Hello,

We are an inspection contractor. Our crews measure plate thickness on storage tanks and ship hulls, mostly from rope or scaffolding. We want a small inspection drone with a built-in ultrasonic thickness gauge, so that a pilot can take contact readings on steel from the ground. We need 40 a year.

It must press its probe on a vertical wall with up to 10 N and hold it within 2° of square on flat plate. It must also read inside tank shells of 15 m diameter and up. We need readings on 4 to 20 mm of steel, without removing or counting the paint. Couplant gel has to reach the probe in flight. The propellers and whatever surrounds them must stay at least 100 mm from the wall during a reading, and brushing a flat wall must not bring a blade into contact.

For our transport cases it may be at most 750 mm wide, 820 mm long with the probe, and 200 mm high. Take-off mass is at most 3.5 kg. We want 8 minutes of hover. If one motor or one battery pack fails, it must still come down under control. It flies in dry weather, from a flat pad.

It must take what we already own: 14.8 V, 3,700 mAh, 25C lithium polymer packs (35 x 40 x 135 mm, XT90 plugs), a 38 mm cube camera facing forward, and 12 ml gel cartridges of 24 mm diameter.

Crews must change packs without tools and gel with one hex key. A motor change must not need soldering. We want an arming switch on the aircraft and a remote kill.

Your maker should be an ordinary small-aircraft builder, with machining, sheet and tube work, printing, moulding, composites, electronics assembly and the usual catalogue suppliers within reach.

Regards,
Head of field equipment

**Design reasoning**

**What pushing on a wall asks of the aircraft**

The brief allows 3.5 kg, and my own budget is 2.75 kg. The pieces add up to an estimated 3.25 kg, so I size with 3.25 kg, a weight of 31.9 N. A drone pushes by leaning: atan(10 / 31.9) = 17°. Total thrust is then √(31.9² + 10²) = 33 N. At 2.75 kg the lean is 20°.

Load cases:
- 10 N on the probe, with the aircraft 17 to 20° nose down.
- Full thrust at the end of an arm, 16 N.
- One motor or one pack lost, with the whole weight still to carry.

**Layout choices**

| Choice | Option | Result at the brief's limits |
|---|---|---|
| Rotors | Four single rotors | A lost motor leaves one corner without thrust |
| | Eight side by side in a circle | With 100 mm kept for the probe, 720 mm of length holds only 211 mm propellers, tips touching and no guards; (211/230)⁴ = 0.71 of the thrust at equal speed |
| | **Four coaxial pairs, 230 mm propellers** | 4 x 16 = 64 N, 678 mm wide with guards |
| Probe mounting | Rigid | About 13° out of square while pushing |
| | Powered two-axis head | Two drives and wall sensing at the end of the boom |
| | **Passive gimbal and sprung slide** | The wall itself squares the probe |
| Supply | One pack for each side | A lost pack takes all lift from one side |
| | **One pack for the upper rotors, one for the lower** | A lost pack leaves a rotor at every corner |

The rotors stand 380 mm apart across and 290 mm fore and aft. That leaves 60 mm between front and rear blade tips, and about 20 mm between tips and canopy.

**Rotors: torque, current and arms**

Each rotor gives 8 N at about 11,000 rpm and 0.12 N·m (estimate). The 900 rpm/V motor is rated at 0.12 N·m, with a peak of 0.19 N·m. Hover takes 31.9 / 8 = 4.0 N a rotor, or 0.060 N·m. With a pack lost it is 8.0 N and 0.12 N·m.

At 0.0106 N·m/A the rated current is 11.3 A and the peak 18 A. The motor plugs carry 15 A continuously and 30 A at peak, and the controllers 35 A a channel. A pack's motors draw at most 4 x 18 = 72 A, against its rating of 25 x 3.7 = 92 A.

The arm is a 16 x 14 mm tube in 7075. From the root clamp's outer face to the rotor is 150 mm, so 16 N gives 2,400 N·mm. Over a section modulus of 166 mm³ that is 14 MPa in the plain tube, and about 18 MPa in the section left by the key-screw hole in the outer root clamp. The hole's edge sees about three times that, 54 MPa, against a fatigue strength of some 160 MPa. Stiffness is 3EI/L³ = 84 N/mm, a sag of 0.2 mm. Carbon tube would save some 9 g an arm, but aluminium takes slit clamps and drilled holes without splitting. Three key screws enter each tube through the clamps and fix its roll and reach.

**Making a leaning aircraft hold a square probe**

The boom rises 4°, so the gimbal has to take 13° of the 17° lean (16° at 2.75 kg). It stops at 18°. That stop is round: pitch and yaw share the 18°.

An 85 mm guide ring surrounds the probe. The probe face leads it by 0.6 mm, and by about 0.16 to 0.96 mm with print tolerance (estimate). On flat plate the head can rock between the face's edge and the ring, 33 mm apart: 0.96 / 33 gives 1.7° at worst. Inside a 15 m tank the wall curves towards the ring by 41.1² / (2 x 7,500) = 0.11 mm, so the face still touches. A force of 4 N on the ring gives about 160 N·mm, against at most 150 N·mm from the centring spring (estimate).

The plunger slides 10 mm against a spring of 0.46 N/mm, preloaded by 9 mm: 4.1 N rising to 8.7 N. That absorbs 64 mJ, or 3.25 kg arriving at 0.2 m/s. Above 8.7 N the slide is solid.

**Gel and echoes**

The cartridge feeds a three-roller peristaltic pump, whose pinched hose is also the valve. Gel runs along the boom into a gallery round the probe, and through four 1.6 mm ports onto its face. The gauge times the gaps between back-wall echoes, so the paint drops out. Readings reach the pilot by the gauge board's own radio, whose range has yet to be tried. A 13 mm, 2.25 MHz crystal sits behind an alumina wear plate.

**Keeping blades off steel**

Two tiers of flat rails stand 47 mm apart on twelve posts. The outer rail lies 34 mm beyond the blade tips at the sides and 28 mm beyond them at the ends. The lower propellers turn under both tiers, so a flat wall is kept off up to about 25° of tilt, but a low ledge is not.

The guards are 3 mm thick, because someone will lift the aircraft by them. At 2 mm they would bend under some 30 N from above (estimate), which is less than its weight. At 3 mm they bear 30 x (3/2)² = 67 N, for some 0.1 kg more. Their bolts through the motor mounts are cap screws 40 mm long, as 35 mm would end flush with the lock nuts.

**Materials and processes for 40 aircraft a year**

| Pieces | Material | Process and what it asks |
|---|---|---|
| Frame and motor plates | 3 mm phenolic laminate | Routed; flat outlines, rounded windows |
| Arm, boom and stub tubes | 7075-T6 | Sawn stock, drilled or slotted, anodised |
| Guards | 3 mm 7075-T6 | Laser-cut flat |
| Tube clamps | 6061-T6 | Milled from bar, one pattern for root and tip |
| Spacers, posts, propeller discs, sleeve | 6061-T6 | Turned |
| Hull, deck rim, pod, hatch, tray, nose, camera clip, canopy, mast, motor and boom blocks, saddle, guide cup, light housings | PA12 | Sintered; no draft or tooling |
| Plunger, gel collar | Acetal | Turned |
| Gimbal ring | Brass C360 | Turned |
| Probe case, membrane ring, thumb screw | Stainless 303 | Turned |
| Pads; plug holders | Foam; rubber | Laser-cut |
| Springs | Stainless 304 | Coiled |

Phenolic neither conducts beside the power boards nor screens the radios. Carbon plates would be stiffer. The two frame plates work as a pair, 25 mm apart between their middles, which makes up for much of that.

Motors, propellers, speed controllers, flight controller, radios, pump, fan and connectors are bought. The power modules and the gauge board are our own.

**Leads and hoses**

Six phase leads run inside each arm to plugs in the centre frame. The plug also passes through the motor plate, so a motor comes off without soldering. Supply leads are 12 AWG with M4 lugs. The probe lead runs inside the boom. The gel hose arches from the collar into a slot in the boom, which leaves slack for tilt and slide.

**Balance, assembly and service**

The packs sit under the tail: 0.69 kg at 95 mm gives 66 kg·mm, against about 63 kg·mm from the probe group (0.141 kg at some 450 mm).

Assembly runs: speed controllers on the lower plate; complete arms laid in; upper plate; avionics and nose; hull from below; pod with boom; power modules and tray; then lights, propellers, upper guards, canopy and packs. The packs hang in a front pocket and a strap. The foam pad over them is 58 mm wide, as 66 mm would cover half of each rear tray screw's hole. The cartridge sits behind a hatch with two screws.

**Check against the brief**

| Target | Verdict |
|---|---|
| 750 x 820 x 200 mm | Met: 678 x 782 x 177 mm |
| 3.5 kg | Not shown yet: the 3.25 kg estimate leaves only 7%, so the first aircraft must be weighed before release |
| 10 N push | Met: 33 N of 64 N thrust, 13 to 16° of 18° tilt; the front corners also hold the nose up, and give about 10 N of their 16 N (estimate) |
| Square within 2° | Met: 1.7° at worst, with the estimated print tolerance |
| 15 m tank shells | To be tested: 0.11 mm needed, 0.16 mm left at the worst print tolerance (estimate), a thin margin |
| 4 to 20 mm steel under paint | To be tested |
| Gel in flight | To be tested |
| Guards 100 mm from the wall | Met: about 163 mm head-on, leaning, slide pressed in, and about 114 mm at the end of the yaw range, at a push of 6 to 8 N. A 15 m shell curves in by 5 mm there, which leaves 109 mm. On a flat wall, a boom tube 40 mm shorter would take about 38 mm off the 114 mm and leave 76 mm |
| Brushing a flat wall | Met for clearance; impact to be tested |
| 8 min hover | To be tested: 110 Wh x 0.8 / 570 W (estimate) = 9.3 min |
| One motor or pack lost | Missed: 8 N a corner against 31.9 / 4 = 8.0 N. That leaves no margin to steer with, so the motors need a faster winding, which has to be worked out for the final mass and tested on one pack; it will draw more current |
| Customer's packs, camera, cartridges | Met for packs (two of 35 mm in a 72.8 mm pocket) and camera (38 mm in 38.6 mm). The cartridge's 24 mm fits its clips, but its 35 mm barrel length is assumed, and the customer has to confirm it |
| Packs without tools, gel with one key, motor without solder | Met |
| Arming switch, remote kill | Met: both cut the motor signals; only the battery plugs isolate the packs |
| Dry weather, flat pad | Met: open vents, so no rain; lower propeller discs 32 mm above the ground. Landing in wind is open: the feet are only some 74 mm wide, and a lower blade touches at about 8° of roll. Touchdown lean has to be measured, and the feet made 20 mm taller if it comes near that, which gives about 12° at a height of 197 mm |
| 40 a year | Met: no piece of our own needs a mould |

There is one further weak spot. The mass is over budget, which takes margin from the failure case.

The model below still has the 900 rpm/V motors. They hold up its release, because people could be hurt.

design.py (build123d, millimetres) builds the pieces and their assembly, and ends with product, the parts list, where each made piece names the folder of its shop programs. Its other words: bodies: what moves as one, the first standing still; joins: how the copies of a body hold; joints: a tree, each at 0 in the pose drawn; stops: copies that meet at the end of a range; springs: their two ends; cables: drawn only; order: each copy with the way it comes from, and how far; show: about six seconds of the product at work; yearly: how many are made in a year; spec: the ratings, loads, sizes and flows of such a product; drives: what moves each axis; tools: tool points with their payload; balances: it walks, flies, swims or balances. Part 1 of 3:

FILE: design.py
"""Coaxial eight-rotor inspection drone with an ultrasonic thickness probe on a forward boom.

x is the aircraft's left, y points aft, z up from the belly.
"""

import math

from build123d import *


# ---- Skeleton
ROTOR_X, ROTOR_Y, ARM_Z = 190, 145, 80
TUBE_D, TUBE_WALL, TUBE_SEAT = 16, 1, 16.1
ARM_IN, ARM_OUT = 17, 175  # where the tubes end
BOOM_RISE, BOOM_REACH, BOOM_Z = 4, 258, 74.5

# ---- Screw holes
CLEAR_M3, CLEAR_M25, HEAD_ROOM, INSERT_D, INSERT_L = 3.2, 2.8, 6.6, 4, 5
PILOT_22, CLEAR_22 = 1.7, 2.4  # for 2.2 thread-forming screws

# ---- Centre frame
PLATE_T, PLATE_X, PLATE_Y, TAIL_X, TAIL_Y = 3, 41, 161, 22, 192
CLAMP_H, CLAMP_W, CLAMP_L, CLAMP_GAP, CLAMP_CORNER, CLAMP_LEAD_IN, BOLT_Y = 11, 6, 29, 1, 1.5, 0.3, 11
ROOT_CLAMPS, TIP_CLAMP = (20, 37), 160
KEY_HOLE = 3.1  # a screw through the foot of each clamp enters the tube, and sets its roll and reach
FLOOR_Z, DECK_Z = ARM_Z - CLAMP_H - PLATE_T, ARM_Z + CLAMP_H + PLATE_T
SPACER_PLACES = ((28.5, -132), (33, -20), (33, 38), (33, 122))
SPACER_D, SPIGOT_D, SPIGOT_L, SPACER_TAP = 7, 5, 2.5, 9
STACK_PITCH, STACK_FOOT, STACK_GAP = 30.5, 3, 6  # 30.5 mm flight stack pattern
FAN, FAN_Y = (20, 10), -39  # blows aft between the two speed controllers
PCB_T, PCB_CORNER = 1.6, 2
LOWER_WINDOWS = ((-22, 22, -124, -85), (-26, 26, -73, -50), (-10, 10, -10, 10), (9, 27, 37, 66), (-27, -9, 37, 66),
                 (-15, 15, 86, 114))
UPPER_WINDOWS = ((-13, 13, -155, -135), (-24, 24, -128, -103), (-26, 26, -70, -34), (-8, 8, -24, 24), (-23, 23, 50, 98),
                 (25, 35, -10, 26), (-35, -25, -10, 26))
MOTOR_PLUG, PLUG_X, PLUG_Y, PLUG_Z, HOLDER = (11.6, 21, 5.3), 7.5, 79, 4, (34, 2 * CLAMP_H, 6)  # a mated MR30 pair
PLUG_NOSE = 5

# ---- Motor mounts, measured from the rotor axis
MOUNT_IN, MOUNT_OUT, MOUNT_W, MOUNT_BOLT = -34, 22, 30, 17.5
BLOCK_IN, BLOCK_OUT, BLOCK_W, BLOCK_POCKET = TIP_CLAMP + CLAMP_W / 2 - ROTOR_X, 23.5, 34, (13, 13.5)
RIB_ZS, GROOVE_H, GROOVE_DEEP, PANEL = (-9.5, -5.5, 5.5, 9.5), 2.6, 1.5, (30, 6)
MOTOR_CROSS = (16, 19)  # 16 x 19 M3 motor base pattern
LEAD_X, LEAD_PITCH, LEAD_D = -10.5, 2.4, 2.3  # 18 AWG silicone wire
PLUG_WINDOW = (-16.5, -10, -6.5, 6.5)  # passes a motor's plug

# ---- Motor and propeller, heights from the mounting face
MOTOR_D, BASE_H, CAN_Z, CAP_Z, SEAT_Z, SHAFT_D = 28, 3.5, 4.5, 22.5, 26, 4
STATOR_D, STATOR_Z, STATOR_H, TEETH, MAGNETS, TOWER_D, TOWER_H = 22, 7, 12, 12, 14, 11, 20
BEARING_D, BEARING_W, BEARING_ZS = 9, 4, (1, 16)  # 684ZZ
PROP_D, PROP_PITCH, HUB_D, HUB_H, PROP_SCREWS = 230, 114, 18, 5.5, 12  # 9 x 4.5 inch
BLADE = ((6, 12), (16, 15), (36, 26), (60, 27), (85, 21), (105, 13), (PROP_D / 2 - 0.1, 5))  # radius and chord
DISC_D, DISC_T, DISC_EDGE, SINK_D = 20.5, 2.5, 0.8, 6.72

# ---- Guards, in the aircraft's x and |y|
GUARD_T, RAIL_W, SPOKE_W, PAD_D, GUARD_FILLET = 3, 6, 5, 9, 1.5
OUTER_RAIL, INNER_RAIL = (208, 157, 128), (195, 135, 72)  # arc centre and radius
POSTS = ((155, 268.5), (307.5, 236), (324, 104))
RIB_ROOTS = ((170, 202), (250, 181), (267, 110))
SPOKE_ROOTS = ((209, 158), (211, 152), (211, 138))
GUARD_HUB = ((11, -17), (28, -17), (28, 13), (15, 21), (10, 16))  # from the rotor axis
POST_H, POST_D, POST_WAIST, POST_END, POST_TAP = 47, 6, 5, 7, 6

# ---- Light bars
LIGHT_X, LIGHT_L, LIGHT_W, LIGHT_TOP, TIE_XS = 56, 96, 11, 15.5, (68, 146)
STRIP_W, STRIP_T, STRIP_Z, LIGHT_PLUG = 8, 2, 9.5, (5.5, 4.4, 2)

# ---- Covers. A section is (y, roof height, roof half width, shoulder x, shoulder height, foot x)
WALL, CANOPY_WALL, RIM_H, SEAM = 1.6, 1.2, 6, 0.3
RIM_Z = DECK_Z + RIM_H
JOINT_Y, JOINT_LEAN = -63, 21  # the slanted seam between nose and canopy, at the rim
CANOPY = ((JOINT_Y, 159, 20, 42, 141, 53.5), (-8, 152, 22, 48, 137, 55), (156, 129, 35, 52, 120, 54), (166, 124, 32, 50, 116, 52))
HOOD_FRONT, HOOD_LEAN = (-118, 161, 20, 48, 133, 55), 8
NOSE_Y, BULKHEAD_Y, NOSE_PLAN = -167, -116, ((43, -167, 8), (50, -122, 0), (55, -90, 0), (55, -55, 0))
CAMERA, CAMERA_L, CAMERA_Z, CAMERA_R, CAMERA_PLAY = 38, 36, 120, 7, 0.3
CHEEK_X, BROW_Z, SHELF = 24, 147, ((24, 108), (38, 104), (52, 97))
WELL_X, WELL_YS, WELL_Z, ANTENNA_Y = 10, (-163, -134), 146, -146
BUTTON_Y, BROW_SCREWS, BROW_TOP = -120, ((-3.5, -129), (3.5, -129)), HOOD_FRONT[1] - 1.9
CAMERA_LIP, BEZEL_SCREWS = 2, (7.5, 14)
EAVE, CHEEK_Y, NOSE_SEAT_Z = ((46.5, DECK_Z), (46.5, 131), (19, 158.5)), -127, DECK_Z + 8
FLANK_STEP, SHELF_BLEND = ((-116, 134), (-98, DECK_Z)), 10
CLIP_X, CLIP_Y, CLIP_Z, CLIP_T, CAMERA_PAD = 25, BULKHEAD_Y + 2.5, CAMERA_Z - 16, 2, 4
LIGHT_LEAD_Y, LIGHT_LEAD_Z = -112, 7  # where the lights' leads enter the hull
HULL_WINDOWS = ((-27, 27, -124, 80), (-35, 35, -114, -28), (-35, 35, -12, 30), (-35, 35, 46, 80), (-35, 35, 94, 114))
AIR_SLOT, AIR_PITCH, AIR_SLOTS = (3.5, 14), 7, 5  # cooling air leaves at the tail and under the tray
HULL_FOOT, HULL_TOP = ((43.5, -164), (44, -110), (44, 150), (43.5, 164)), ((44, -165.5), (50, -110), (50.5, 150), (46, 165))
HULL_CORNERS, BELLY_Z, DOUBLER = (8, 0, 0, 4), FLOOR_Z - 2, (30, 12)
BELLY_SEAT_Z, COLUMN_D = BELLY_Z - 3, 9  # the screws of pod and tray
RIM_W, RIM_END, TAB_T = 4.5, 167.5, 2
STUD_Y, STUD_Z, CANOPY_POST_H = 110, 136.5, 37  # the post under the thumb screw
MAST_Y, MAST_TOP, MAST_TABLE, MAST_BOLTS = 177, 163, 39, ((-9, 186), (9, 186), (0, 174))  # its foot
MAST_FIN, MAST_NECK = ((RIM_Z, 14, -7.5), (MAST_TOP - 8, 8, -6)), 33  # a section is (z, half width of its front, y of that)
GNSS_D, GNSS_H, GNSS_LEAD_X = 54, 13, 17

# ---- Belly pod. A section is (y, half width, height of its underside, half width of that, height at which the bevel starts)
POD = ((-162, 30, 31, 24, 36), (-148, 38, 19, 20, 31), (-136, 38, 7, 24, 27), (-106, 38, 6, 34, 11), (-8, 38, 2, 34, 7))
SNOUT_X, SNOUT_YS, OUTLET_Z, SERVICE_Z = 8.5, (-157, -112), 12, 30
VENTS, VENT_W = (((-159, 40), (-154, 53)), ((-154, 37), (-148.5, 51))), 3  # cooling air enters here; foot and head of each
POD_BLEND, SNOUT_FLARE = 4, ((-156, 9, 26), (-148, 16, 19), (-137, 15, 8))  # the snout blends into the chin: y, half width, height
SKID_X, SKID_Y, SKID_W = 33, -52, 7.6
COLLAR_BARB, OUTLET_BARB = (3, 6, 5.5), (5, 7.5, 7)  # M3 and M5: thread, its length, across flats
SOCKET_THREAD, SOCKET_PITCH, SOCKET_BOSS = 8, 0.5, 8  # M8 x 0.5
DIVIDER_Y, GAUGE_Y, GAUGE_Z, GAUGE_SIZE, GAUGE_HOLES = -69, -40, 14, (54, 52), (23, 22)
GAUGE_PROBE, GAUGE_SUPPLY, GAUGE_SERVICE = (4, -22), (-4, 21), (-14, -21)  # plugs
PUMP_AT, PUMP_FEET, PUMP_ORBIT, ROLLER_D = (2, -98, 25), ((15, -11), (15, 11)), 6.5, 6
PUMP_PORT, PUMP_SOLE, PUMP_FOOT_T = 9.2, 10, 2  # from the pump's axis
GEL_AT, GEL_D, GEL_L, GEL_CLIPS = (-22, -107, 34), 24, 35, (-102, -84)
CLIP_ARM, CLIP_BARB, GEL_PLAY = 2.2, 0.8, 0.4
HATCH, HATCH_SCREWS = (-122, -70.4, 14, 59), ((-116, 54.5), (-76, 17.7))  # in the right flank

# ---- Battery tray
TRAY_X, TRAY_YS, TRAY_Z, POCKET_YS = 38, (-5, 167), 44, (4, 37)  # all but the pocket
TRAY_LIP, TRAY_WINDOWS = (2.5, 8), ((42, 78), (84, 120))  # the lip is the packs' rear stop
BALANCE_Y, BALANCE_Z = 67, 5.5
PACK, PACK_Y, PACK_Z = (35, 135, 40), 28, 2  # set aft to balance the boom
PAD_L, PAD_T = 120, 3  # foam, which the packs squeeze by a third
XT90, XT90_PITCH, SOCKET_YS, GRIP_L = (20.9, 10.4), 10.9, (-2.5, 24.6), 20  # the socket's ends are measured from its pins
STRAP_Y, STRAP_W, STRAP_T = 141, 14, 1.2

# ---- Power modules. They hang under the hull, parts down; places on them are the board's own
MODULE_X, MODULE_Y, MODULE_Z, MODULE_SIZE = 14.25, 112, 60.4, (27, 84)
MODULE_SIGNAL, MODULE_OUTLET, MODULE_PLUG = (0, -24.5), (9, -17.5), 29.5
MODULE_HOLES, MODULE_OUT = ((-10.5, -25), (10.5, -25), (-10.5, 9), (10.5, 9)), (6.6, -35)
TERMINAL, TERMINAL_PINS, LUG_T, LUG_L, LUG_D, MAIN_LEAD = (10, 6.5), 4.435, 0.8, 14, 5.6, 4.5  # M4 terminals; 12 AWG silicone wire

# ---- Boom block
BOOM_BLOCK_X, BOOM_BLOCK_YS, BOOM_BLOCK_ZS, BOOM_SEAT = 10.5, (-234, -190), (39, 88), 22
BOND_BORE = 16.4  # as printed, with room for the epoxy round both tubes
STUB_Z, STUB_YS = 50, (-222, -121)  # the lower tube, from the block into the pod
STUB_BOLTS, STUB_SLOT_Y, STUB_SLOT, SADDLE_Y, SADDLE_TOP = (-155, -127), -201, (14, 7), -159, 62
SADDLE_BOSS, SADDLE_HOLE = 5.6, 6
STUB_FOOT = STUB_Z - TUBE_D / 2
SEAT_UNDER = STUB_FOOT - INSERT_L - 0.5

# ---- Probe head: distances back from the probe face along the boom. The face leads the ring, which squares it.
RING_D, RING_AT, RING_L, RING_T, SPOKES, SPOKE_D, SPOKE_TURN = 85, 0.6, 6.5, 3.5, 6, 4, 15
CUP_D, CUP_AT, CUP_RIM, CUP_HUB, CUP_END = 57, 17, 25, 29, 46
COLLAR_D, COLLAR_AT, COLLAR_BORE, COLLAR_STEP, BARB_AT, SET_SCREW_AT = 40, 0.6, 25.2, 11, 6.5, 14
COLLAR_SCREW_R, COLLAR_SCREW_TURNS, COLLAR_TAP = 17, (0, 120, 240), 6.5
FACE_D, NUT_D, NUT_AT, NUT_END, PROBE_THREAD, PROBE_PITCH = 16.5, 25, 0.4, 10, 20, 1  # M20 x 1
NOSE_AT, LIP_AT, THREAD_AT, NUT_RELIEF = 0.5, 3.3, 3.8, 2
GALLERY_D, GALLERY_CONE, PORT_D, PORT_SLANT, PORTS = 22.8, (1.9, 3.5), 1.6, 35, 4  # the gel's way to the face
PEG_HOLE, PEG_R, PEG_TURNS = (1.6, 1.5), 10.6, (45, 225)  # for a pin spanner
PROBE_D, PROBE_NOSE, PROBE_END, CRYSTAL_D, PROBE_BORE, PROBE_FLOOR, SOCKET_D = 18, 15.5, 27, 13, 13.2, 21, 5
WEAR_D, WEAR_T, CRYSTAL_T, BACKING_D, BACKING_T, COIL_D, COIL_L = 14, 0.5, 1, 12, 5, 4.6, 6
CRYSTAL_AT = NOSE_AT + WEAR_T
PIVOT, TILT, BALL_D, GIMBAL_D, GIMBAL_W = 40, 18, 13, 20.6, 6  # leaning to push with 10 N takes 16 degrees of the tilt
CUP_BORE = 21.2  # as printed; the gimbal ring swings in it
PIN_D, PIN_L, PIN_IN_BRASS, PIN_RUNNING = 2, 6, 1.98, 2.05  # pitch pins, pressed flush; their holes are reamed
SHOULDER_D, SHOULDER_L, SHOULDER_THREAD, SHOULDER_RUNNING = 3, 5, (2, 3), 3.05  # yaw screws, M2 x 3
PLUNGER_D, PLUNGER_END, FLANGE_AT, FLANGE_T, FLANGE_D, TRAVEL = 14, 114, 63, 3, 26, 10
NECK_D, LEAD_BORE, LEAD_FLARE, SPRING_BORE, SPRING_SEAT, SPRING_PILOT, SLOT_FLOOR = 10, 4.5, 1, 10, 94, 22.6, 4.5
PLUNGER_R, PROBE_R = PLUNGER_D / 2 - 0.05, PROBE_D / 2 - 0.03  # running and slip fits
SLEEVE_D, SLEEVE_AT, SLEEVE_END, STOP_AT, STOP_D = 20, 82, 127, 97, 2.5
WEB_AT, WEB_BORE, STEM_D, STEM_BORE, STEM_END = PLUNGER_END + TRAVEL, 6, 13.8, 10, 145  # the stem is bonded in the boom
HOSE_D, HOSE_SLOT_AT, HOSE_SLOT = 4, 154, (13, 5)
PUSH_SPRING = dict(wire=0.7, outer=9, active_coils=8, free_length=39, fitted_length=WEB_AT - SPRING_SEAT)
CENTRING_SPRING = dict(wire=1.5, outer=26, active_coils=4, free_length=25, fitted_length=FLANGE_AT - CUP_END)

# ---- Avionics on the upper plate
FC_SIZE, FC_PADS, FC_PAD = (40, 56, 15), (14, 21), (10, 8)  # the pads are soft foam, and keep the rotors' shaking from the sensors
VTX_Y, VTX_SIZE, RX_Y, RX_SIZE, TAPE_T = -88, (28, 22, 6), 138, (20, 30, 6), 1

BASE, TOP = (Align.CENTER, Align.CENTER, Align.MIN), (Align.CENTER, Align.CENTER, Align.MAX)
CUT, KEEP = Mode.SUBTRACT, Mode.INTERSECT
X, Y, Z = Vector(1, 0, 0), Vector(0, 1, 0), Vector(0, 0, 1)
SIDES = (1, -1)
SPACERS = [(s * x, y) for x, y in SPACER_PLACES for s in SIDES]
ROOT_BOLTS = [(s * x, e * ROTOR_Y + d * BOLT_Y) for e in (-1, 1) for s in SIDES for x in ROOT_CLAMPS for d in SIDES]
ROOT_KEYS = [(s * x, e * ROTOR_Y) for e in (-1, 1) for s in SIDES for x in ROOT_CLAMPS]
STACK_BOLTS = [(s * STACK_PITCH / 2, e * STACK_PITCH / 2) for s in SIDES for e in SIDES]
MOUNT_BOLTS = [(x, d * BOLT_Y) for x in (TIP_CLAMP - ROTOR_X, MOUNT_BOLT) for d in SIDES]
GAUGE_BOLTS = [(s * GAUGE_HOLES[0], e * GAUGE_HOLES[1]) for s in SIDES for e in SIDES]
GAUGE_POSTS = [(x, GAUGE_Y + y) for x, y in GAUGE_BOLTS]
PUMP_BOSSES = [(PUMP_AT[0] + x, PUMP_AT[1] + y) for x, y in PUMP_FEET]
POD_THREADS = [((0, SNOUT_YS[0], OUTLET_Z), OUTLET_BARB[0], 0.8, OUTLET_BARB[1]),
               ((0, POD[0][0], SERVICE_Z), SOCKET_THREAD, SOCKET_PITCH, SOCKET_BOSS)]  # mouth, size, pitch and length
MODULE_BOSSES = [(s * MODULE_X - x, MODULE_Y + y) for s in SIDES for x, y in MODULE_HOLES]
TERMINAL_PLACES = [(s * MODULE_OUT[0], MODULE_OUT[1]) for s in SIDES]
BOOM_BACK = Vector(0, math.cos(math.radians(BOOM_RISE)), -math.sin(math.radians(BOOM_RISE)))
HEAD = Plane(Vector(0, BOOM_BLOCK_YS[0], BOOM_Z) - BOOM_BACK * BOOM_REACH, x_dir=-X, z_dir=BOOM_BACK)  # z runs aft, y up


def polar(radius, degrees):
    return radius * math.cos(math.radians(degrees)), radius * math.sin(math.radians(degrees))


MOTOR_BOLTS = [polar(MOTOR_CROSS[k % 2] / 2, 45 + 90 * k) for k in range(4)]
STOP_RADIUS = Vector(CUP_BORE / 2, CUP_END - PIVOT).rotate(Axis.Z, TILT).X  # the cup's hub meets it at full tilt
GEL_PORTS = [(Vector((NUT_D + GALLERY_D) / 4, 0, sum(GALLERY_CONE) / 2).rotate(Axis.Z, 360 / PORTS * k),
              (-X).rotate(Axis.Y, -PORT_SLANT).rotate(Axis.Z, 360 / PORTS * k)) for k in range(PORTS)]  # start and way


# ---------------------------------------------------------------- sketches and features

def outline(points, plane=Plane.XY):
    """A closed outline through (u, v) or (u, v, corner radius)."""
    corners = []
    for k, p in enumerate(points):
        here, radius = Vector(*p[:2]), p[2] if len(p) > 2 else 0
        a, b = ((Vector(*points[j % len(points)][:2]) - here).normalized() for j in (k - 1, k + 1))
        half = math.radians(a.get_angle(b)) / 2
        run = radius / math.tan(half)
        corners.append((here + a * run, here + (a + b).normalized() * (radius / math.sin(half) - radius),
                        here + b * run) if radius else (here,))
    edges = []
    for corner, following in zip(corners, corners[1:] + corners[:1]):
        if len(corner) == 3:
            edges.append(Edge.make_three_point_arc(*corner))
        edges.append(Edge.make_line(corner[-1], following[0]))
    return plane * Face(Wire(edges))


def both_sides(half):
    """The points of one side, followed by their mirror images."""
    return [*half, *((-p[0], *p[1:]) for p in reversed(half))]


def window(x0, x1, y0, y1, radius, plane=Plane.XY):
    return outline([(x0, y0, radius), (x1, y0, radius), (x1, y1, radius), (x0, y1, radius)], plane)


def strip(a, b, width):
    side = (Vector(*b) - Vector(*a)).normalized().cross(Z) * width / 2
    return outline([tuple(Vector(*p) + side * s)[:2] for p, s in ((a, 1), (b, 1), (b, -1), (a, -1))])


def across(y, z=0, lean=0):
    """The cross plane at y, whose sketch axes are x and z; its top leans forward about height z."""
    return Plane((0, y, z), x_dir=X, z_dir=(-Y).rotate(Axis.X, lean))


def beside(x):
    """The lengthwise plane at x, whose sketch axes are y and z."""
    return Plane.YZ.offset(x)


def level(z):
    return Plane.XY.offset(z)


def turned(points):
    """A half section (radius, z) for a revolve about Z."""
    return outline(points, Plane.XZ)


def slab(x0, x1, y0, y1, z0, z1, mode=Mode.ADD):
    with Locations(((x0 + x1) / 2, (y0 + y1) / 2, (z0 + z1) / 2)):
        Box(abs(x1 - x0), abs(y1 - y0), abs(z1 - z0), mode=mode)


def rods(starts, way, d, length, mode=Mode.ADD):
    """Round bosses, or holes with mode CUT, from each start along way."""
    with Locations(*(Plane(Vector(*p), z_dir=way) for p in starts)):
        Cylinder(d / 2, length, align=BASE, mode=mode)


def at_height(points, z):
    return [(*p, z) for p in points]


def cover_section(row, inset=0, foot=RIM_Z, lean=0, radius=3):
    """The six-sided section of nose and canopy, or of the room inside them."""
    y, roof, roof_x, shoulder_x, shoulder, foot_x = row
    foot_x += (foot_x - shoulder_x) * (RIM_Z - foot) / (shoulder - RIM_Z)
    half = [(foot_x - inset * 1.05, foot, 0), (shoulder_x - inset * 0.9, shoulder - inset * 0.55, radius),
            (roof_x - inset * 0.35, roof - inset, radius)]
    return outline(both_sides([(x, (z - RIM_Z) / math.cos(math.radians(lean)), r) for x, z, r in half]), across(y, RIM_Z, lean))


# ---------------------------------------------------------------- centre frame

def frame_plate(edge, windows, holes):
    with BuildPart() as plate:
        with BuildSketch():
            add(edge)
            add([window(*w, 4) for w in windows], mode=CUT)
            with Locations(*ROOT_BOLTS, *holes):
                Circle(CLEAR_M3 / 2, mode=CUT)
            with Locations(*SPACERS):
                Circle(SPIGOT_D / 2 + 0.05, mode=CUT)
        extrude(amount=PLATE_T)
    return plate.part


def make_lower_plate():
    return frame_plate(window(-PLATE_X, PLATE_X, -PLATE_Y, PLATE_Y, 3), LOWER_WINDOWS, [*STACK_BOLTS, *ROOT_KEYS])


def make_upper_plate():
    edge = outline(both_sides([(PLATE_X, -PLATE_Y, 3), (PLATE_X, PLATE_Y, 3), (TAIL_X, PLATE_Y, 3), (TAIL_X, TAIL_Y, 8)]))
    return frame_plate(edge, UPPER_WINDOWS, [*MAST_BOLTS, (0, STUD_Y)])


def make_plate_spacer():
    with BuildPart() as spacer:
        half = [(SPACER_D / 2, CLAMP_H), (SPIGOT_D / 2, CLAMP_H), (SPIGOT_D / 2, CLAMP_H + SPIGOT_L - 0.3),
                (SPIGOT_D / 2 - 0.3, CLAMP_H + SPIGOT_L), (1.5, CLAMP_H + SPIGOT_L),
                (1.5, CLAMP_H + SPIGOT_L - SPACER_TAP), (1.25, CLAMP_H + SPIGOT_L - SPACER_TAP)]
        revolve(turned([*half, *((r, -z) for r, z in reversed(half))]), Axis.Z)
    return spacer.part


def make_tube_clamp():
    """A slit collar between two plates; the tube runs along x, the bolt at +y draws the slit shut, and the foot is tapped M3."""
    with BuildPart() as clamp:
        with BuildSketch(beside(-CLAMP_W / 2)):
            RectangleRounded(CLAMP_L, 2 * CLAMP_H, CLAMP_CORNER)
            Circle(TUBE_SEAT / 2, mode=CUT)
        extrude(amount=CLAMP_W)
        chamfer(clamp.edges().filter_by(GeomType.CIRCLE).filter_by(lambda edge: edge.radius > CLAMP_CORNER + 1), CLAMP_LEAD_IN)
        rods([(0, d * BOLT_Y, -CLAMP_H) for d in SIDES], Z, CLEAR_M3, 2 * CLAMP_H, CUT)
        rods([(0, 0, -CLAMP_H)], Z, 3, CLAMP_H, CUT)
        slab(-CLAMP_W, CLAMP_W, 0, CLAMP_L, -CLAMP_GAP / 2, CLAMP_GAP / 2, CUT)
    return clamp.part


def make_plug_holder():
    """A rubber block that grips four motor sockets and takes the pull off their leads"""
    with BuildPart() as holder:
        with BuildSketch():
            Rectangle(*HOLDER[:2])
            with GridLocations(2 * PLUG_X, 2 * PLUG_Z, 2, 2):
                RectangleRounded(MOTOR_PLUG[0] - 0.6, MOTOR_PLUG[2] - 0.6, 1.5, mode=CUT)
        extrude(amount=HOLDER[2])
    return holder.part


def mr30(inset, y):
    """The section of an MR30 connector; the cut corner is its key."""
    x, z = MOTOR_PLUG[0] / 2 - inset, MOTOR_PLUG[2] / 2 - inset
    return outline([(-x, -z, 1.8 - inset), (x, -z, 1.8 - inset), (x, z - 1.2), (x - 1.2, z), (-x, z, 1.8 - inset)], across(y))


def make_motor_socket():
    """Its mouth, at +y, is flush with the holder."""
    with BuildPart() as socket:
        extrude(mr30(0, HOLDER[2] / 2), (MOTOR_PLUG[1] + HOLDER[2]) / 2, dir=-Y)
        extrude(mr30(0.7, HOLDER[2] / 2), PLUG_NOSE + 0.5, dir=-Y, mode=CUT)
    return socket.part


def make_motor_plug():
    with BuildPart() as plug:
        extrude(mr30(0, HOLDER[2] / 2), (MOTOR_PLUG[1] - HOLDER[2]) / 2, dir=Y)
        extrude(mr30(0.68, HOLDER[2] / 2), PLUG_NOSE, dir=-Y)
    return plug.part


def make_arm_tube():
    with BuildPart() as tube:
        with BuildSketch(beside(ARM_IN - ROTOR_X)):
            Circle(TUBE_D / 2)
            Circle(TUBE_D / 2 - TUBE_WALL, mode=CUT)
        extrude(amount=ARM_OUT - ARM_IN)
        rods([(x - ROTOR_X, 0, 0) for x in (*ROOT_CLAMPS, TIP_CLAMP)], -Z, KEY_HOLE, TUBE_D, CUT)
    return tube.part


# ---------------------------------------------------------------- motor mounts

def make_motor_plate():
    with BuildPart() as plate:
        with BuildSketch():
            add(window(MOUNT_IN, MOUNT_OUT, -MOUNT_W / 2, MOUNT_W / 2, 3))
            with Locations(*MOUNT_BOLTS, *MOTOR_BOLTS, (TIP_CLAMP - ROTOR_X, 0)):
                Circle(CLEAR_M3 / 2, mode=CUT)
            Circle(3.5, mode=CUT)
            add(window(*PLUG_WINDOW, 1.5), mode=CUT)
            with Locations((LEAD_X, 0)):
                SlotCenterToCenter(2 * LEAD_PITCH, 3, rotation=90, mode=CUT)
        extrude(amount=PLATE_T)
    return plate.part


def make_motor_block():
    """The ribbed body between the two motor plates, which lie in its rebates."""
    top, tube_end = CLAMP_H + PLATE_T, ARM_OUT - ROTOR_X
    with BuildPart() as block:
        extrude(outline([(BLOCK_IN, -BLOCK_W / 2, 1), (BLOCK_OUT, -BLOCK_W / 2, 4), (BLOCK_OUT, BLOCK_W / 2, 4),
                         (BLOCK_IN, BLOCK_W / 2, 1)]), top, both=True)
        for s in SIDES:
            extrude(window(MOUNT_IN, MOUNT_OUT + SEAM, -MOUNT_W / 2 - SEAM, MOUNT_W / 2 + SEAM, 3, level(s * CLAMP_H)), PLATE_T,
                    dir=Z * s, mode=CUT)
        extrude(window(tube_end + 1, BLOCK_POCKET[0], -BLOCK_POCKET[1], BLOCK_POCKET[1], 3), top, both=True, mode=CUT)
        extrude(window(0, BLOCK_OUT - GROOVE_DEEP - WALL, 4 - BOLT_Y, BOLT_Y - 4, 2), top, both=True, mode=CUT)
        x, y = BLOCK_OUT - GROOVE_DEEP + GROOVE_H / 2, BLOCK_W / 2 - GROOVE_DEEP + GROOVE_H / 2
        for z in RIB_ZS:
            with BuildLine() as groove:
                FilletPolyline((BLOCK_IN + 5, y, z), (x, y, z), (x, -y, z), (BLOCK_IN + 5, -y, z), radius=4)
            sweep(Plane((BLOCK_IN + 5, y, z), x_dir=Y, z_dir=X) * Face(Wire.make_circle(GROOVE_H / 2)), groove.wire(), mode=CUT)
        for s in SIDES:
            extrude(window(-PANEL[0] / 2, PANEL[0] / 2, -PANEL[1] / 2, PANEL[1] / 2, 1, across(s * BLOCK_W / 2)), 0.6, both=True, mode=CUT)
            hollow = window(BLOCK_IN + 2, tube_end - 1, *sorted((s * (TUBE_D / 2 + WALL), s * BLOCK_POCKET[1])), 1)
            extrude(hollow, top, both=True, mode=CUT)
            # the plate lies free next to the tip clamp, and follows it as it shuts
            slab(BLOCK_IN, tube_end - 1, -MOUNT_W / 2 - SEAM, MOUNT_W / 2 + SEAM, s * (CLAMP_H - 1), s * CLAMP_H, CUT)
        rods([(BLOCK_IN, 0, 0)], X, TUBE_SEAT + 0.1, tube_end - BLOCK_IN, CUT)
        rods([(BLOCK_IN, 0, 0)], X, TUBE_D - 2 * TUBE_WALL, -BLOCK_IN, CUT)
        with Locations(beside(BLOCK_IN)):
            Cone(TUBE_D / 2 + 0.6, TUBE_D / 2, 0.6, align=BASE, mode=CUT)
        rods(at_height(MOUNT_BOLTS[2:], -top), Z, CLEAR_M3 + 0.2, 2 * top, CUT)
    return block.part


# ---------------------------------------------------------------- outrunner motor (bought) and propeller

def make_motor_base():
    with BuildPart() as base:
        r = MOTOR_D / 2 - 0.5
        revolve(turned([(BEARING_D / 2, 0), (r - 1, 0), (r, 1), (r, BASE_H), (TOWER_D / 2, BASE_H), (TOWER_D / 2, TOWER_H),
                        (BEARING_D / 2, TOWER_H), (BEARING_D / 2, BEARING_ZS[1]),
                        (3.8, BEARING_ZS[1]), (3.8, BEARING_ZS[0] + BEARING_W), (BEARING_D / 2, BEARING_ZS[0] + BEARING_W)]), Axis.Z)
        rods(at_height(MOTOR_BOLTS, 0), Z, 3, BASE_H, CUT)
        with BuildSketch(), Locations((LEAD_X, 0)):
            SlotCenterToCenter(2 * LEAD_PITCH, LEAD_D + 0.4, rotation=90)
        extrude(amount=BASE_H, mode=CUT)
    return base.part


def make_motor_stator():
    """Twelve laminated teeth, each with its coil."""
    with BuildPart() as stator:
        with BuildSketch(level(STATOR_Z)):
            Circle(STATOR_D / 2)
            Circle(STATOR_D / 2 - 0.8, mode=CUT)
            with PolarLocations(STATOR_D / 2, TEETH, 180 / TEETH):
                Rectangle(3, 1.2, mode=CUT)
            Circle(TOWER_D / 2 + 1.2)
            Circle(TOWER_D / 2, mode=CUT)
        extrude(amount=STATOR_H)
        with Locations((0, 0, STATOR_Z + STATOR_H / 2)), PolarLocations(8.45, TEETH):
            Box(3.9, 3, STATOR_H + 4)
    return stator.part


def make_motor_bearing():
    with BuildPart() as bearing:
        half = [(SHAFT_D / 2, 2), (2.8, 2), (2.8, 1.7), (3.8, 1.7), (3.8, 2), (BEARING_D / 2, 2)]
        revolve(turned([(r, BEARING_W / 2 + z) for r, z in (*half, *((r, -z) for r, z in reversed(half)))]), Axis.Z)
    return bearing.part


def make_motor_can():
    """The steel flux ring with its fourteen magnets."""
    with BuildPart() as can:
        with BuildSketch(level(CAN_Z)):
            Circle(MOTOR_D / 2)
            Circle(MOTOR_D / 2 - 1, mode=CUT)
        extrude(amount=CAP_Z - CAN_Z)
        with Locations((0, 0, STATOR_Z)), PolarLocations(STATOR_D / 2 + 1.3, MAGNETS):
            Box(2, 4, STATOR_H, align=BASE)
    return can.part


def make_motor_cap():
    """The bell's vented top, with the shaft and its circlip."""
    with BuildPart() as cap:
        r, s = MOTOR_D / 2, SHAFT_D / 2 - 0.01
        revolve(turned([(0, 0.2), (3.2, 0.2), (3.2, 0.9), (s, 0.9), (s, TOWER_H + 0.05), (2.7, TOWER_H + 0.05), (2.7, CAP_Z - 1),
                        (8.5, CAP_Z - 1), (8.5, CAP_Z), (r, CAP_Z), (r, CAP_Z + 1.2),
                        (HUB_D / 2, SEAT_Z), (s, SEAT_Z), (s, SEAT_Z + HUB_H - 1), (0, SEAT_Z + HUB_H - 1)]), Axis.Z)
        rods([(*polar(10.8, 30 + 60 * k), CAP_Z) for k in range(6)], Z, 3.2, SEAT_Z, CUT)
        rods([(d * PROP_SCREWS / 2, 0, CAP_Z - 1) for d in SIDES], Z, 3, SEAT_Z, CUT)
    return cap.part


def blade_section(radius, chord, hand):
    """A cambered section, set at the angle that the pitch gives at this radius."""
    angle = min(math.degrees(math.atan(PROP_PITCH / (2 * math.pi * radius))), 26 * radius / BLADE[2][0] + 2)
    thick = max(3.4 - radius / 25, 0.6 + chord / 28)
    place = lambda u, v: Vector(radius, hand * u, v).rotate(Axis.X, hand * angle)
    nose, tail = chord * 0.45, -chord * 0.55
    return Face(Wire([Edge.make_three_point_arc(place(tail, 0.15), place(0, thick * 0.75), place(nose, 0.25)),
                      Edge.make_line(place(nose, 0.25), place(nose, -0.25)),
                      Edge.make_three_point_arc(place(nose, -0.25), place(0, -thick * 0.25 - 0.1), place(tail, -0.15)),
                      Edge.make_line(place(tail, -0.15), place(tail, 0.15))]))


def propeller(hand):
    with BuildPart() as prop:
        blade = loft([blade_section(*row, hand) for row in BLADE])
        add(blade.rotate(Axis.Z, 180))
        Cylinder(HUB_D / 2, HUB_H)
        Hole(SHAFT_D / 2 + 0.02)
        with Locations(*((d * PROP_SCREWS / 2, 0) for d in SIDES)):
            Hole(CLEAR_M3 / 2)
    return prop.part


def make_propeller_ccw():
    return propeller(1)


def make_propeller_cw():
    return propeller(-1)


def make_propeller_disc():
    with BuildPart() as disc:
        revolve(turned([(0, 0), (DISC_D / 2, 0), (DISC_D / 2, DISC_T, DISC_EDGE), (0, DISC_T)]), Axis.Z)
        with Locations(*((d * PROP_SCREWS / 2, 0, DISC_T) for d in SIDES)):
            CounterSinkHole(CLEAR_M3 / 2, SINK_D / 2, counter_sink_angle=90)
    return disc.part


# ---------------------------------------------------------------- guards

def rail(x, y, radius, width):
    """A closed band round two arc centres at +y and -y."""
    with BuildSketch() as band, Locations((x, 0)):
        SlotCenterToCenter(2 * y, 2 * radius + width, rotation=90)
        SlotCenterToCenter(2 * y, 2 * radius - width, rotation=90, mode=CUT)
    return band.sketch


def ray(root, through, length, shift=0):
    """The point at this length from root on the line through a post, shifted to its left."""
    way = (Vector(*through) - Vector(*root)).normalized()
    return tuple(Vector(*root) + way * length + Z.cross(way) * shift)[:2]


def to_rail(root, through):
    """Where the line from root through a post meets the middle of the outer rail."""
    x, y, radius = OUTER_RAIL
    way, start = (Vector(*through) - Vector(*root)).normalized(), Vector(*root) - Vector(x, y)
    if through[1] < y:
        return ray(root, through, (radius - start.X) / way.X)
    return ray(root, through, math.sqrt(start.dot(way) ** 2 - start.dot(start) + radius ** 2) - start.dot(way))


def sharp_corners(face):
    """The vertices at which the outline or a window changes direction."""
    ways = lambda v: [e.tangent_at(0 if (e @ 0 - Vector(v)).length < 1e-4 else 1)
                      for e in face.edges() if min((e @ k - Vector(v)).length for k in (0, 1)) < 1e-4]
    return [v for v in face.vertices() if abs(Vector.dot(*ways(v))) < 0.9999]


def make_upper_guard():
    """A ladder of two rails along one side; the other side takes the same piece, turned over."""
    end = [ray(RIB_ROOTS[0], POSTS[0], length, RAIL_W / 2) for length in (-12, 100)]
    with BuildPart() as guard:
        with BuildSketch() as plan:
            add(rail(*OUTER_RAIL, RAIL_W))
            add(rail(*INNER_RAIL, SPOKE_W))
            add(outline([end[0], end[1], (400, 320), (400, -320), (end[1][0], -end[1][1]), (end[0][0], -end[0][1])]), mode=KEEP)
            for e in SIDES:
                for root, post, width in zip(RIB_ROOTS, POSTS, (RAIL_W, SPOKE_W, SPOKE_W)):
                    tip = to_rail(root, post)
                    add(strip((root[0], e * root[1]), (tip[0], e * tip[1]), width))
                with Locations(*((x, e * y) for x, y in POSTS[1:])):
                    Circle(PAD_D / 2)
            fillet(sharp_corners(plan.face()), GUARD_FILLET)
            with Locations(*((x, e * y) for x, y in POSTS for e in SIDES)):
                Circle(CLEAR_M3 / 2, mode=CUT)
        extrude(amount=GUARD_T)
    return guard.part


def make_lower_guard():
    """A three-spoked sector, bolted to the outer end of a motor mount."""
    first = [ray(SPOKE_ROOTS[0], POSTS[0], length, RAIL_W / 2) for length in (0, 160)]
    last = [ray(SPOKE_ROOTS[2], POSTS[2], length, -RAIL_W / 2) for length in (0, 160)]
    with BuildPart() as guard:
        with BuildSketch() as plan:
            add(rail(*OUTER_RAIL, RAIL_W))
            add(outline([first[0], last[0], last[1], (400, 320), first[1]]), mode=KEEP)
            for root, post in zip(SPOKE_ROOTS, POSTS):
                add(strip(root, to_rail(root, post), RAIL_W))
            add(outline([(ROTOR_X + x, ROTOR_Y + y) for x, y in GUARD_HUB]))
            with Locations(*POSTS[1:]):
                Circle(PAD_D / 2)
            with Locations((ROTOR_X, ROTOR_Y)):
                Circle(MOTOR_D / 2 + 1.5, mode=CUT)
            fillet(sharp_corners(plan.face()), GUARD_FILLET)
            with Locations(*POSTS, *((ROTOR_X + x, ROTOR_Y + y) for x, y in MOUNT_BOLTS[2:])):
                Circle(CLEAR_M3 / 2, mode=CUT)
        extrude(amount=GUARD_T)
    return guard.part


def post_profile():
    """Half of a guard post's flank, from its waist to its end."""
    end = POST_H / 2
    return [(POST_WAIST / 2, end - POST_END - 2), (POST_D / 2, end - POST_END), (POST_D / 2, end - 0.3), (POST_D / 2 - 0.3, end)]


def blind_thread(d, core, face, depth, way=-1):
    """The half section of a tapped hole, from its mouth to the drill's point."""
    return [(d / 2, face), (d / 2, face + way * depth), (core / 2, face + way * depth), (core / 2, face + way * (depth + 1.5)),
            (0, face + way * (depth + 1.5 + 0.3 * core))]


def make_guard_post():
    with BuildPart() as post:
        half = [*post_profile(), *blind_thread(3, 2.5, POST_H / 2, POST_TAP)]
        revolve(turned([*half, *((r, -z) for r, z in reversed(half))]), Axis.Z)
    return post.part


# ---------------------------------------------------------------- light bars

def make_light_housing():
    """A white diffuser that saddles the arm tube; the strip slides in from its inner end."""
    with BuildPart() as housing:
        extrude(outline(both_sides([(LIGHT_W / 2, 5), (LIGHT_W / 2, LIGHT_TOP, 1.2)]), beside(0)), LIGHT_L, dir=X)
        rods([(0, 0, 0)], X, TUBE_D, LIGHT_L, CUT)
        slab(0, LIGHT_L - WALL, -STRIP_W / 2 - SEAM, STRIP_W / 2 + SEAM, STRIP_Z, LIGHT_TOP - 1.2, CUT)
    return housing.part


def make_led_strip():
    """Nine lamps, and a socket at the inner end."""
    long, wide, high = LIGHT_PLUG
    with BuildPart() as leds:
        slab(1, LIGHT_L - 3, -STRIP_W / 2, STRIP_W / 2, STRIP_Z, STRIP_Z + 0.6)
        with Locations((LIGHT_L / 2 + 1, 0, STRIP_Z + 0.6)), GridLocations(10, 0, 9, 1):
            Box(3.5, 2.8, STRIP_T - 0.6, align=BASE)
        slab(1, long + 0.5, -wide / 2 - 0.6, wide / 2 + 0.6, STRIP_Z + 0.6, STRIP_Z + high + 1.8)
        add(make_light_plug(0), mode=CUT)
    return leds.part


def make_light_plug(grip=0.02):
    """Its ridge is the key"""
    long, wide, high = LIGHT_PLUG
    with BuildPart() as plug:
        slab(-1, long - 1, -wide / 2 - grip, wide / 2 + grip, STRIP_Z + 1.2 - grip, STRIP_Z + high + 1.2 + grip)
        slab(-1, long - 1, -0.5, 0.5, STRIP_Z + high, STRIP_Z + high + 1.8)
    return plug.part


def make_cable_tie():
    with BuildPart() as tie:
        for grow, mode in ((0.8, Mode.ADD), (0, CUT)):
            corner = (LIGHT_W / 2 + 0.1 + grow * 0.9, LIGHT_TOP + grow, 1.2 + grow)
            half = [(corner[0], -corner[1], corner[2]), (TUBE_D / 2 + 0.15 + grow, 0, TUBE_D / 2 + grow), corner]
            extrude(outline(both_sides(half), beside(0)), 1.25, both=True, mode=mode)
        slab(-2.2, 2.2, -2, 2, -LIGHT_TOP - 4, -LIGHT_TOP - 0.4)
    return tie.part


# ---------------------------------------------------------------- hull, rim, nose and canopy

def hull_plan(rows, z, inset=0):
    return outline(both_sides([(x - inset, y - math.copysign(inset, y), r - inset) if r else (x - inset, y)
                               for (x, y), r in zip(rows, HULL_CORNERS)]), level(z))


def air_slots(plane):
    with BuildSketch(plane) as slots, GridLocations(AIR_PITCH, 0, AIR_SLOTS, 1):
        SlotOverall(AIR_SLOT[1], AIR_SLOT[0], rotation=90)
    return slots.sketch


def make_hull():
    """The tub that closes the sides of the frame and carries the power modules; it is raised from below."""
    outlet = air_slots(across(HULL_FOOT[3][1], ARM_Z - 2))
    with BuildPart() as hull:
        skin = loft([hull_plan(HULL_FOOT, BELLY_Z), hull_plan(HULL_TOP, DECK_Z)], ruled=True)
        loft([hull_plan(HULL_FOOT, FLOOR_Z, WALL - 0.2), hull_plan(HULL_TOP, DECK_Z, WALL)], ruled=True, mode=CUT)
        for e in SIDES:
            y = e * ROTOR_Y
            for s in SIDES:  # the wall is doubled under each arm's notch
                slab(s * (PLATE_X + 0.5), s * HULL_TOP[2][0], y - DOUBLER[0] / 2, y + DOUBLER[0] / 2, FLOOR_Z, FLOOR_Z + DOUBLER[1])
            add(skin, mode=KEEP)
            extrude(window(y - TUBE_D / 2 - 1, y + TUBE_D / 2 + 1, ARM_Z - TUBE_D / 2 - 1, DECK_Z + 20, TUBE_D / 2, beside(0)), 60,
                    both=True, mode=CUT)
        slab(-TAIL_X - 4, TAIL_X + 4, PLATE_Y, TAIL_Y, DECK_Z - PLATE_T - SEAM, DECK_Z, CUT)
        for w in HULL_WINDOWS:
            extrude(window(*w, 4, level(BELLY_Z)), FLOOR_Z - BELLY_Z, dir=Z, mode=CUT)
        rods(at_height(MODULE_BOSSES, MODULE_Z), Z, 5.2, BELLY_Z - MODULE_Z)
        rods(at_height(MODULE_BOSSES, MODULE_Z), Z, PILOT_22, FLOOR_Z - MODULE_Z, CUT)
        rods(at_height([*ROOT_BOLTS, *ROOT_KEYS], BELLY_Z), Z, HEAD_ROOM, FLOOR_Z - BELLY_Z, CUT)
        rods(at_height(SPACERS, BELLY_Z), Z, CLEAR_M3 + 0.2, FLOOR_Z - BELLY_Z, CUT)
        # the lights' leads lie in open slots, so that the hull comes off without them
        slot = window(LIGHT_LEAD_Y - 1.5, LIGHT_LEAD_Y + 1.5, ARM_Z - LIGHT_LEAD_Z - 1.5, DECK_Z + 5, 1.4, beside(0))
        extrude(slot, 60, both=True, mode=CUT)
        extrude(outlet, 3, both=True, mode=CUT)
    return hull.part


def rim_plan(inset, z, start=JOINT_Y + 3):
    rows = [(CANOPY[0][5] + 0.7, start), *((row[5] + 0.7, row[0]) for row in CANOPY[1:3]), (CANOPY[3][5] + 1, RIM_END - inset)]
    return outline(both_sides([(x - inset, y) for x, y in rows]), level(z))


def make_deck_rim():
    """The black band under the canopy, with a lip that locates it and tabs for its screws."""
    with BuildPart() as rim:
        extrude(rim_plan(0, DECK_Z), RIM_H, dir=Z)
        extrude(rim_plan(CANOPY_WALL + 1.4, RIM_Z), 2, dir=Z)
        slab(-60, 60, CANOPY[2][0], RIM_END, RIM_Z, RIM_Z + 2, CUT)
        extrude(rim_plan(RIM_W, DECK_Z, JOINT_Y), RIM_H + 2, dir=Z, mode=CUT)
        slab(-52, 52, JOINT_Y + 4, JOINT_Y + 12, DECK_Z, DECK_Z + TAB_T)
        for x, y in SPACERS[2:]:
            slab(x - math.copysign(5, x), math.copysign(50, x), y - 6, y + 6, DECK_Z, DECK_Z + TAB_T)
            slab(math.copysign(48, x), math.copysign(52, x), y - 6, y + 6, DECK_Z, DECK_Z + TAB_T)
        rods(at_height(SPACERS[2:], DECK_Z), Z, CLEAR_M3 + 0.2, TAB_T, CUT)
        rods(at_height(MAST_BOLTS[2:], DECK_Z), Z, 12, RIM_H, CUT)
    return rim.part


def make_canopy():
    with BuildPart() as canopy:
        first = (JOINT_Y + SEAM, *CANOPY[0][1:])
        loft([cover_section(first, lean=JOINT_LEAN, radius=8), *(cover_section(row, radius=8) for row in CANOPY[1:])], ruled=True)
        last = (CANOPY[3][0] - CANOPY_WALL, *CANOPY[3][1:])
        loft([cover_section(row, CANOPY_WALL, RIM_Z - 1, JOINT_LEAN * (row[0] == JOINT_Y), 7) for row in (*CANOPY[:3], last)],
             ruled=True, mode=CUT)
        roof_y = JOINT_Y - (CANOPY[0][1] - RIM_Z) * math.tan(math.radians(JOINT_LEAN))
        under = CANOPY[0][1] - 2.3
        extrude(outline([(roof_y - 1.5, under - 1.4), (roof_y + 10, under - 1.4), (roof_y + 14, under + 0.8), (roof_y + 2, under + 1.5),
                         (roof_y + 2, under), (roof_y - 1.5, under)], beside(0)), 10, both=True)  # tongue
        rods([(0, STUD_Y, DECK_Z + CANOPY_POST_H)], Z, 10, STUD_Z - DECK_Z - CANOPY_POST_H)
        rods([(0, STUD_Y, RIM_Z)], Z, CLEAR_M3 + 0.2, 60, CUT)
        slab(GNSS_LEAD_X - 2.5, GNSS_LEAD_X + 2.5, CANOPY[3][0] - 4, RIM_END, RIM_Z, RIM_Z + 6, CUT)
    return canopy.part


def camera_outline(grow, y):
    half = CAMERA / 2 + grow
    return window(-half, half, CAMERA_Z - half, CAMERA_Z + half, CAMERA_R + grow, across(y))

def make_nose():
    """Faceted hood, camera housing with its antenna well, and the sloping shelves at both sides."""
    roof = HOOD_FRONT[1]
    with BuildPart() as shelves:
        extrude(outline(both_sides([(SHELF[2][0], DECK_Z), *reversed(SHELF)]), across(NOSE_Y)), BULKHEAD_Y - NOSE_Y, dir=Y)
        extrude(outline(both_sides(NOSE_PLAN), level(DECK_Z)), 80, dir=Z, mode=KEEP)
        ridges = shelves.edges().filter_by(Axis.Y).filter_by(lambda edge: abs(abs(edge.center().X) - SHELF[1][0]) < 0.1)
        fillet(ridges, SHELF_BLEND)
    with BuildPart() as nose:
        loft([cover_section(HOOD_FRONT, 0, DECK_Z, HOOD_LEAN, 1), cover_section(CANOPY[0], 0, DECK_Z, JOINT_LEAN, 8)], ruled=True)
        extrude(outline(both_sides(EAVE), across(BULKHEAD_Y)), 20, dir=-Y, mode=CUT)
        # shelves and camera housing
        add(shelves.part)
        loft([outline(both_sides([(CHEEK_X, DECK_Z), (CHEEK_X, BROW_Z - 11, 3), (CHEEK_X - 8, BROW_Z, 3)]), across(NOSE_Y)),
              outline(both_sides([(CHEEK_X - 1, DECK_Z), (CHEEK_X - 1, roof - 6, 3), (CHEEK_X - 4.5, roof - 0.2, 3)]), across(CHEEK_Y))],
             ruled=True)
        extrude(outline(both_sides([(CHEEK_X - 1, DECK_Z), (CHEEK_X - 1, roof - 6, 3), (CHEEK_X - 4.5, roof - 0.8, 3)]), across(CHEEK_Y)),
                BULKHEAD_Y - CHEEK_Y + 1, dir=Y)
        extrude(outline(both_sides(NOSE_PLAN), level(DECK_Z)), 80, dir=Z, mode=KEEP)
        # the flanks are set back ahead of a slanted step
        (top_y, top), (foot_y, foot) = FLANK_STEP
        for s in SIDES:
            flank = Plane((s * NOSE_PLAN[1][0], 0, foot), x_dir=Y, z_dir=(s * (top - foot), 0, NOSE_PLAN[1][0] - HOOD_FRONT[3] + 0.7))
            step = [(CHEEK_Y, -s), (foot_y, -s), (top_y, s * (top - foot)), (CHEEK_Y, s * (top - foot))]
            extrude(outline(step, flank), 8, dir=X * s, mode=CUT)
        # the room under the hood, the camera's pocket and its lip
        room = (CLIP_Y, 160.5, 20, 47, 134, 50)
        loft([cover_section(room, 2, DECK_Z - 1, 0, 3), cover_section((JOINT_Y + 0.1, *CANOPY[0][1:]), 2, DECK_Z - 1, JOINT_LEAN, 6.5)],
             ruled=True, mode=CUT)
        extrude(camera_outline(CAMERA_PLAY, NOSE_Y + CAMERA_LIP), 60, dir=Y, mode=CUT)
        loft([camera_outline(0.8, NOSE_Y), camera_outline(-0.8, NOSE_Y + 1)], mode=CUT)
        extrude(camera_outline(-0.8, NOSE_Y), 3, dir=Y, mode=CUT)
        # antenna well, arming button and their leads' ways
        extrude(window(-WELL_X, WELL_X, *WELL_YS, 2, level(WELL_Z)), 30, dir=Z, mode=CUT)
        rods([(0, ANTENNA_Y, WELL_Z - 5)], Z, 6.15, 5, CUT)
        rods([(0, ANTENNA_Y, WELL_Z - 3)], Y, 3, 40, CUT)
        slab(-14, 14, WELL_YS[1] + 2, BULKHEAD_Y + 3, WELL_Z - 5.2, roof - 4, CUT)
        rods([(0, BUTTON_Y, roof - 8)], Z, 7, 10, CUT)
        rods(at_height(BROW_SCREWS, roof - 8), Z, CLEAR_22, 10, CUT)
        rods(at_height(BROW_SCREWS, BROW_TOP), Z, 4.8, 3, CUT)
        rods([(0, BUTTON_Y, roof - 1.2)], Z, 9.6, 3, CUT)
        # screw holes, and the hollows under camera and shelves
        rods([(s * CLIP_X, CLIP_Y, CLIP_Z) for s in SIDES], -Y, PILOT_22, 7, CUT)
        rods(at_height(ROOT_BOLTS[:8], DECK_Z), Z, 7.2, 7.5, CUT)
        slab(-CHEEK_X, CHEEK_X, NOSE_Y + 3, CLIP_Y, DECK_Z, CAMERA_Z - CAMERA / 2 - 2.3, CUT)
        for s in SIDES:
            pocket = [(CHEEK_X - 2.5, DECK_Z), (CHEEK_X - 2.5, SHELF[0][1] - 2), (SHELF[1][0] + 2, SHELF[1][1] - 3),
                      (SHELF[1][0] + 2, DECK_Z)]
            extrude(outline([(s * x, z) for x, z in pocket], across(NOSE_Y + 4)), SPACERS[0][1] - NOSE_Y - 9, dir=Y, mode=CUT)
            # the brow is hollow beside the well, and open to the room under the hood
            brow = [[(WELL_X + WALL, CAMERA_Z + 10), (CHEEK_X - 5, CAMERA_Z + 10), (CHEEK_X - 3, low), (top_x, high), (WELL_X + WALL, high)]
                    for low, top_x, high in ((BROW_Z - 11, CHEEK_X - 9, BROW_Z - 1), (roof - 7, CHEEK_X - 6, roof - 2.8))]
            sections = zip((NOSE_Y + 4, CHEEK_Y, CLIP_Y + 1), (*brow, brow[1]))
            loft([outline([(s * x, z) for x, z in points], across(y)) for y, points in sections], ruled=True, mode=CUT)
        rods([(s * ROOT_CLAMPS[1], BOLT_Y - ROTOR_Y, DECK_Z) for s in SIDES], Z, 4, 20, CUT)  # over the ends of two clamp bolts
        rods(at_height(SPACERS[:2], DECK_Z), Z, CLEAR_M3 + 0.2, 20, CUT)
        rods(at_height(SPACERS[:2], NOSE_SEAT_Z), Z, 6.2, 10, CUT)
    return nose.part


def make_mast():
    """A hollow fin, open at the front, with a foot and the table for the satellite receiver."""
    with BuildPart() as mast:
        extrude(window(-14, 14, RIM_END + 2, TAIL_Y - 1, 4, level(DECK_Z)), RIM_H, dir=Z)
        loft([outline(both_sides([(x, MAST_Y + front, 1), (4, MAST_Y + 6, 1)]), level(z)) for z, x, front in MAST_FIN], ruled=True)
        loft([outline(both_sides([(x - 3, MAST_Y + front - 1), (x - 3.5, MAST_Y + front + 1), (1.5, MAST_Y + 3)]), level(z + inset))
              for (z, x, front), inset in zip(MAST_FIN, (4, -3))], ruled=True, mode=CUT)
        rim, neck = MAST_TABLE / 2, MAST_NECK / 2
        table = [(0, -9), (rim - 7, -9), (rim, -6.5), (rim, -5), (neck, -4), (neck, 0), (0, 0)]
        revolve(Pos(0, MAST_Y, MAST_TOP) * turned(table), Axis((0, MAST_Y, 0), Z))
        rods(at_height(MAST_BOLTS, DECK_Z), Z, INSERT_D, INSERT_L + 1.5, CUT)
        slab(GNSS_LEAD_X - 2, MAST_TABLE, MAST_Y - 2, MAST_Y + 2, MAST_TOP - 10, MAST_TOP, CUT)
    return mast.part


def make_gnss_receiver():
    with BuildPart() as puck:
        r = GNSS_D / 2
        revolve(turned([(0, 0), (r - 8, 0), (r, 2.5, 2), (r - 2, GNSS_H - 3, 5), (r - 14, GNSS_H, 20), (0, GNSS_H)]), Axis.Z)
        revolve(window(r - 1.2, r + 1, 4.3, 4.9, 0, Plane.XZ), Axis.Z, mode=CUT)  # the seam of its two shells
        with Locations(Rot(0, 0, 215) * Pos(r - 2.5, 0, 6.5)):
            Box(3.5, 9, 5)
    return puck.part


def make_canopy_post():
    with BuildPart() as post:
        end = CANOPY_POST_H / 2
        half = [(POST_D / 2, end - 0.3), (POST_D / 2 - 0.3, end), *blind_thread(3, 2.5, end, POST_TAP)]
        revolve(turned([*half, *((r, -z) for r, z in reversed(half))]), Axis.Z)
    return post.part


THUMB_SCREW = [(1.1, -10.5), (1.5, -10.1), (1.5, -1.5), (1.15, -1.5), (1.15, 0), (2.5, 0), (2.5, 3.5), (4.5, 3.5), (4.5, 5.7), (4.2, 6)]


def make_thumb_screw():
    with BuildPart() as screw:
        revolve(turned([(0, THUMB_SCREW[0][1]), *THUMB_SCREW, (0, THUMB_SCREW[-1][1])]), Axis.Z)
    return screw.part


# ---------------------------------------------------------------- camera and nose fittings

CAMERA_BACK = NOSE_Y + CAMERA_LIP + CAMERA_L
PAD_BACK = CAMERA_BACK + CAMERA_PAD * 0.7  # the clip squeezes the pad by three tenths


def make_camera():
    near, far = BEZEL_SCREWS
    with BuildPart() as camera:
        extrude(camera_outline(0, NOSE_Y + CAMERA_LIP), CAMERA_L, dir=Y)
        extrude(camera_outline(-2.5, NOSE_Y + CAMERA_LIP), 2.2, dir=-Y)
        extrude(window(-11.5, 11.5, CAMERA_Z - 11.5, CAMERA_Z + 11.5, 3.5, across(NOSE_Y - 0.2)), 1, dir=Y, mode=CUT)
        with Locations(across(NOSE_Y + 0.8) * Pos(0, CAMERA_Z)):
            Cone(6.5, 10, 2.5, align=TOP, mode=CUT)
        with Locations((0, NOSE_Y + 12, CAMERA_Z)):
            Sphere(11)
        bezel = [p for a in SIDES for b in SIDES for p in ((a * near, b * far), (a * far, b * near))]
        rods([(x, NOSE_Y - 0.2, CAMERA_Z + z) for x, z in bezel], Y, 2.6, 0.6, CUT)
        rods([(x, NOSE_Y - 0.1, CAMERA_Z + z) for x, z in bezel], Y, 1.8, 0.6)
    return camera.part


def make_camera_pad():
    with BuildPart() as pad:
        extrude(window(-13, 13, -13, 13, 3), CAMERA_PAD, dir=Z)
        Hole(4)
    return pad.part


def make_camera_clip():
    """A hollow plug behind the camera, screwed to the nose's bulkhead"""
    depth = CLIP_Y - PAD_BACK
    with BuildPart() as clip:
        extrude(outline(both_sides([(CLIP_X + 3.5, CLIP_Z - 3.5, 3), (CLIP_X + 3.5, CLIP_Z + 4, 3), (15, CAMERA_Z + 15, 4)]),
                        across(CLIP_Y)), CLIP_T, dir=Y)
        extrude(window(-14, 14, CAMERA_Z - 14, CAMERA_Z + 14, 4, across(CLIP_Y)), depth, dir=-Y)
        extrude(window(-12.5, 12.5, CAMERA_Z - 12.5, CAMERA_Z + 12.5, 3, across(CLIP_Y + CLIP_T)), depth, dir=-Y, mode=CUT)
        rods([(0, CLIP_Y, CAMERA_Z)], -Y, 8, 30, CUT)
        rods([(s * CLIP_X, CLIP_Y, CLIP_Z) for s in SIDES], Y, CLEAR_22, CLIP_T, CUT)
    return clip.part


def make_video_antenna():
    with BuildPart() as antenna:
        revolve(turned([(0, -4.5), (3, -4.5), (3, 0), (4.5, 0), (4.5, 12), (3.5, 13), (3.5, 15), (4.5, 16), (4.5, 22, 3), (0, 22)]), Axis.Z)
    return antenna.part


def make_arming_button():
    """A push button on a small carrier, which two screws draw up under the nose's roof."""
    with BuildPart() as button:
        slab(-7, 7, BROW_SCREWS[0][1] - BUTTON_Y - 2.5, 5, -9.5, -4)
        revolve(turned([(0, -4), (3.3, -4), (3.3, 3.5), (2.5, 3.5), (2.5, 6, 1), (0, 6)]), Axis.Z)
        rods([(x, y - BUTTON_Y, -9.5) for x, y in BROW_SCREWS], Z, PILOT_22, 5.5, CUT)
    return button.part


# ---------------------------------------------------------------- belly pod

def pod_section(row, inset=0, top=BELLY_Z):
    y, half, under, foot, knee = row
    flank = [(half - inset, top), (half - inset, knee + inset * 0.7, 4 - inset), (foot - inset * 0.5, under + inset * 1.3, 4 - inset)]
    return outline(both_sides(flank), across(y))
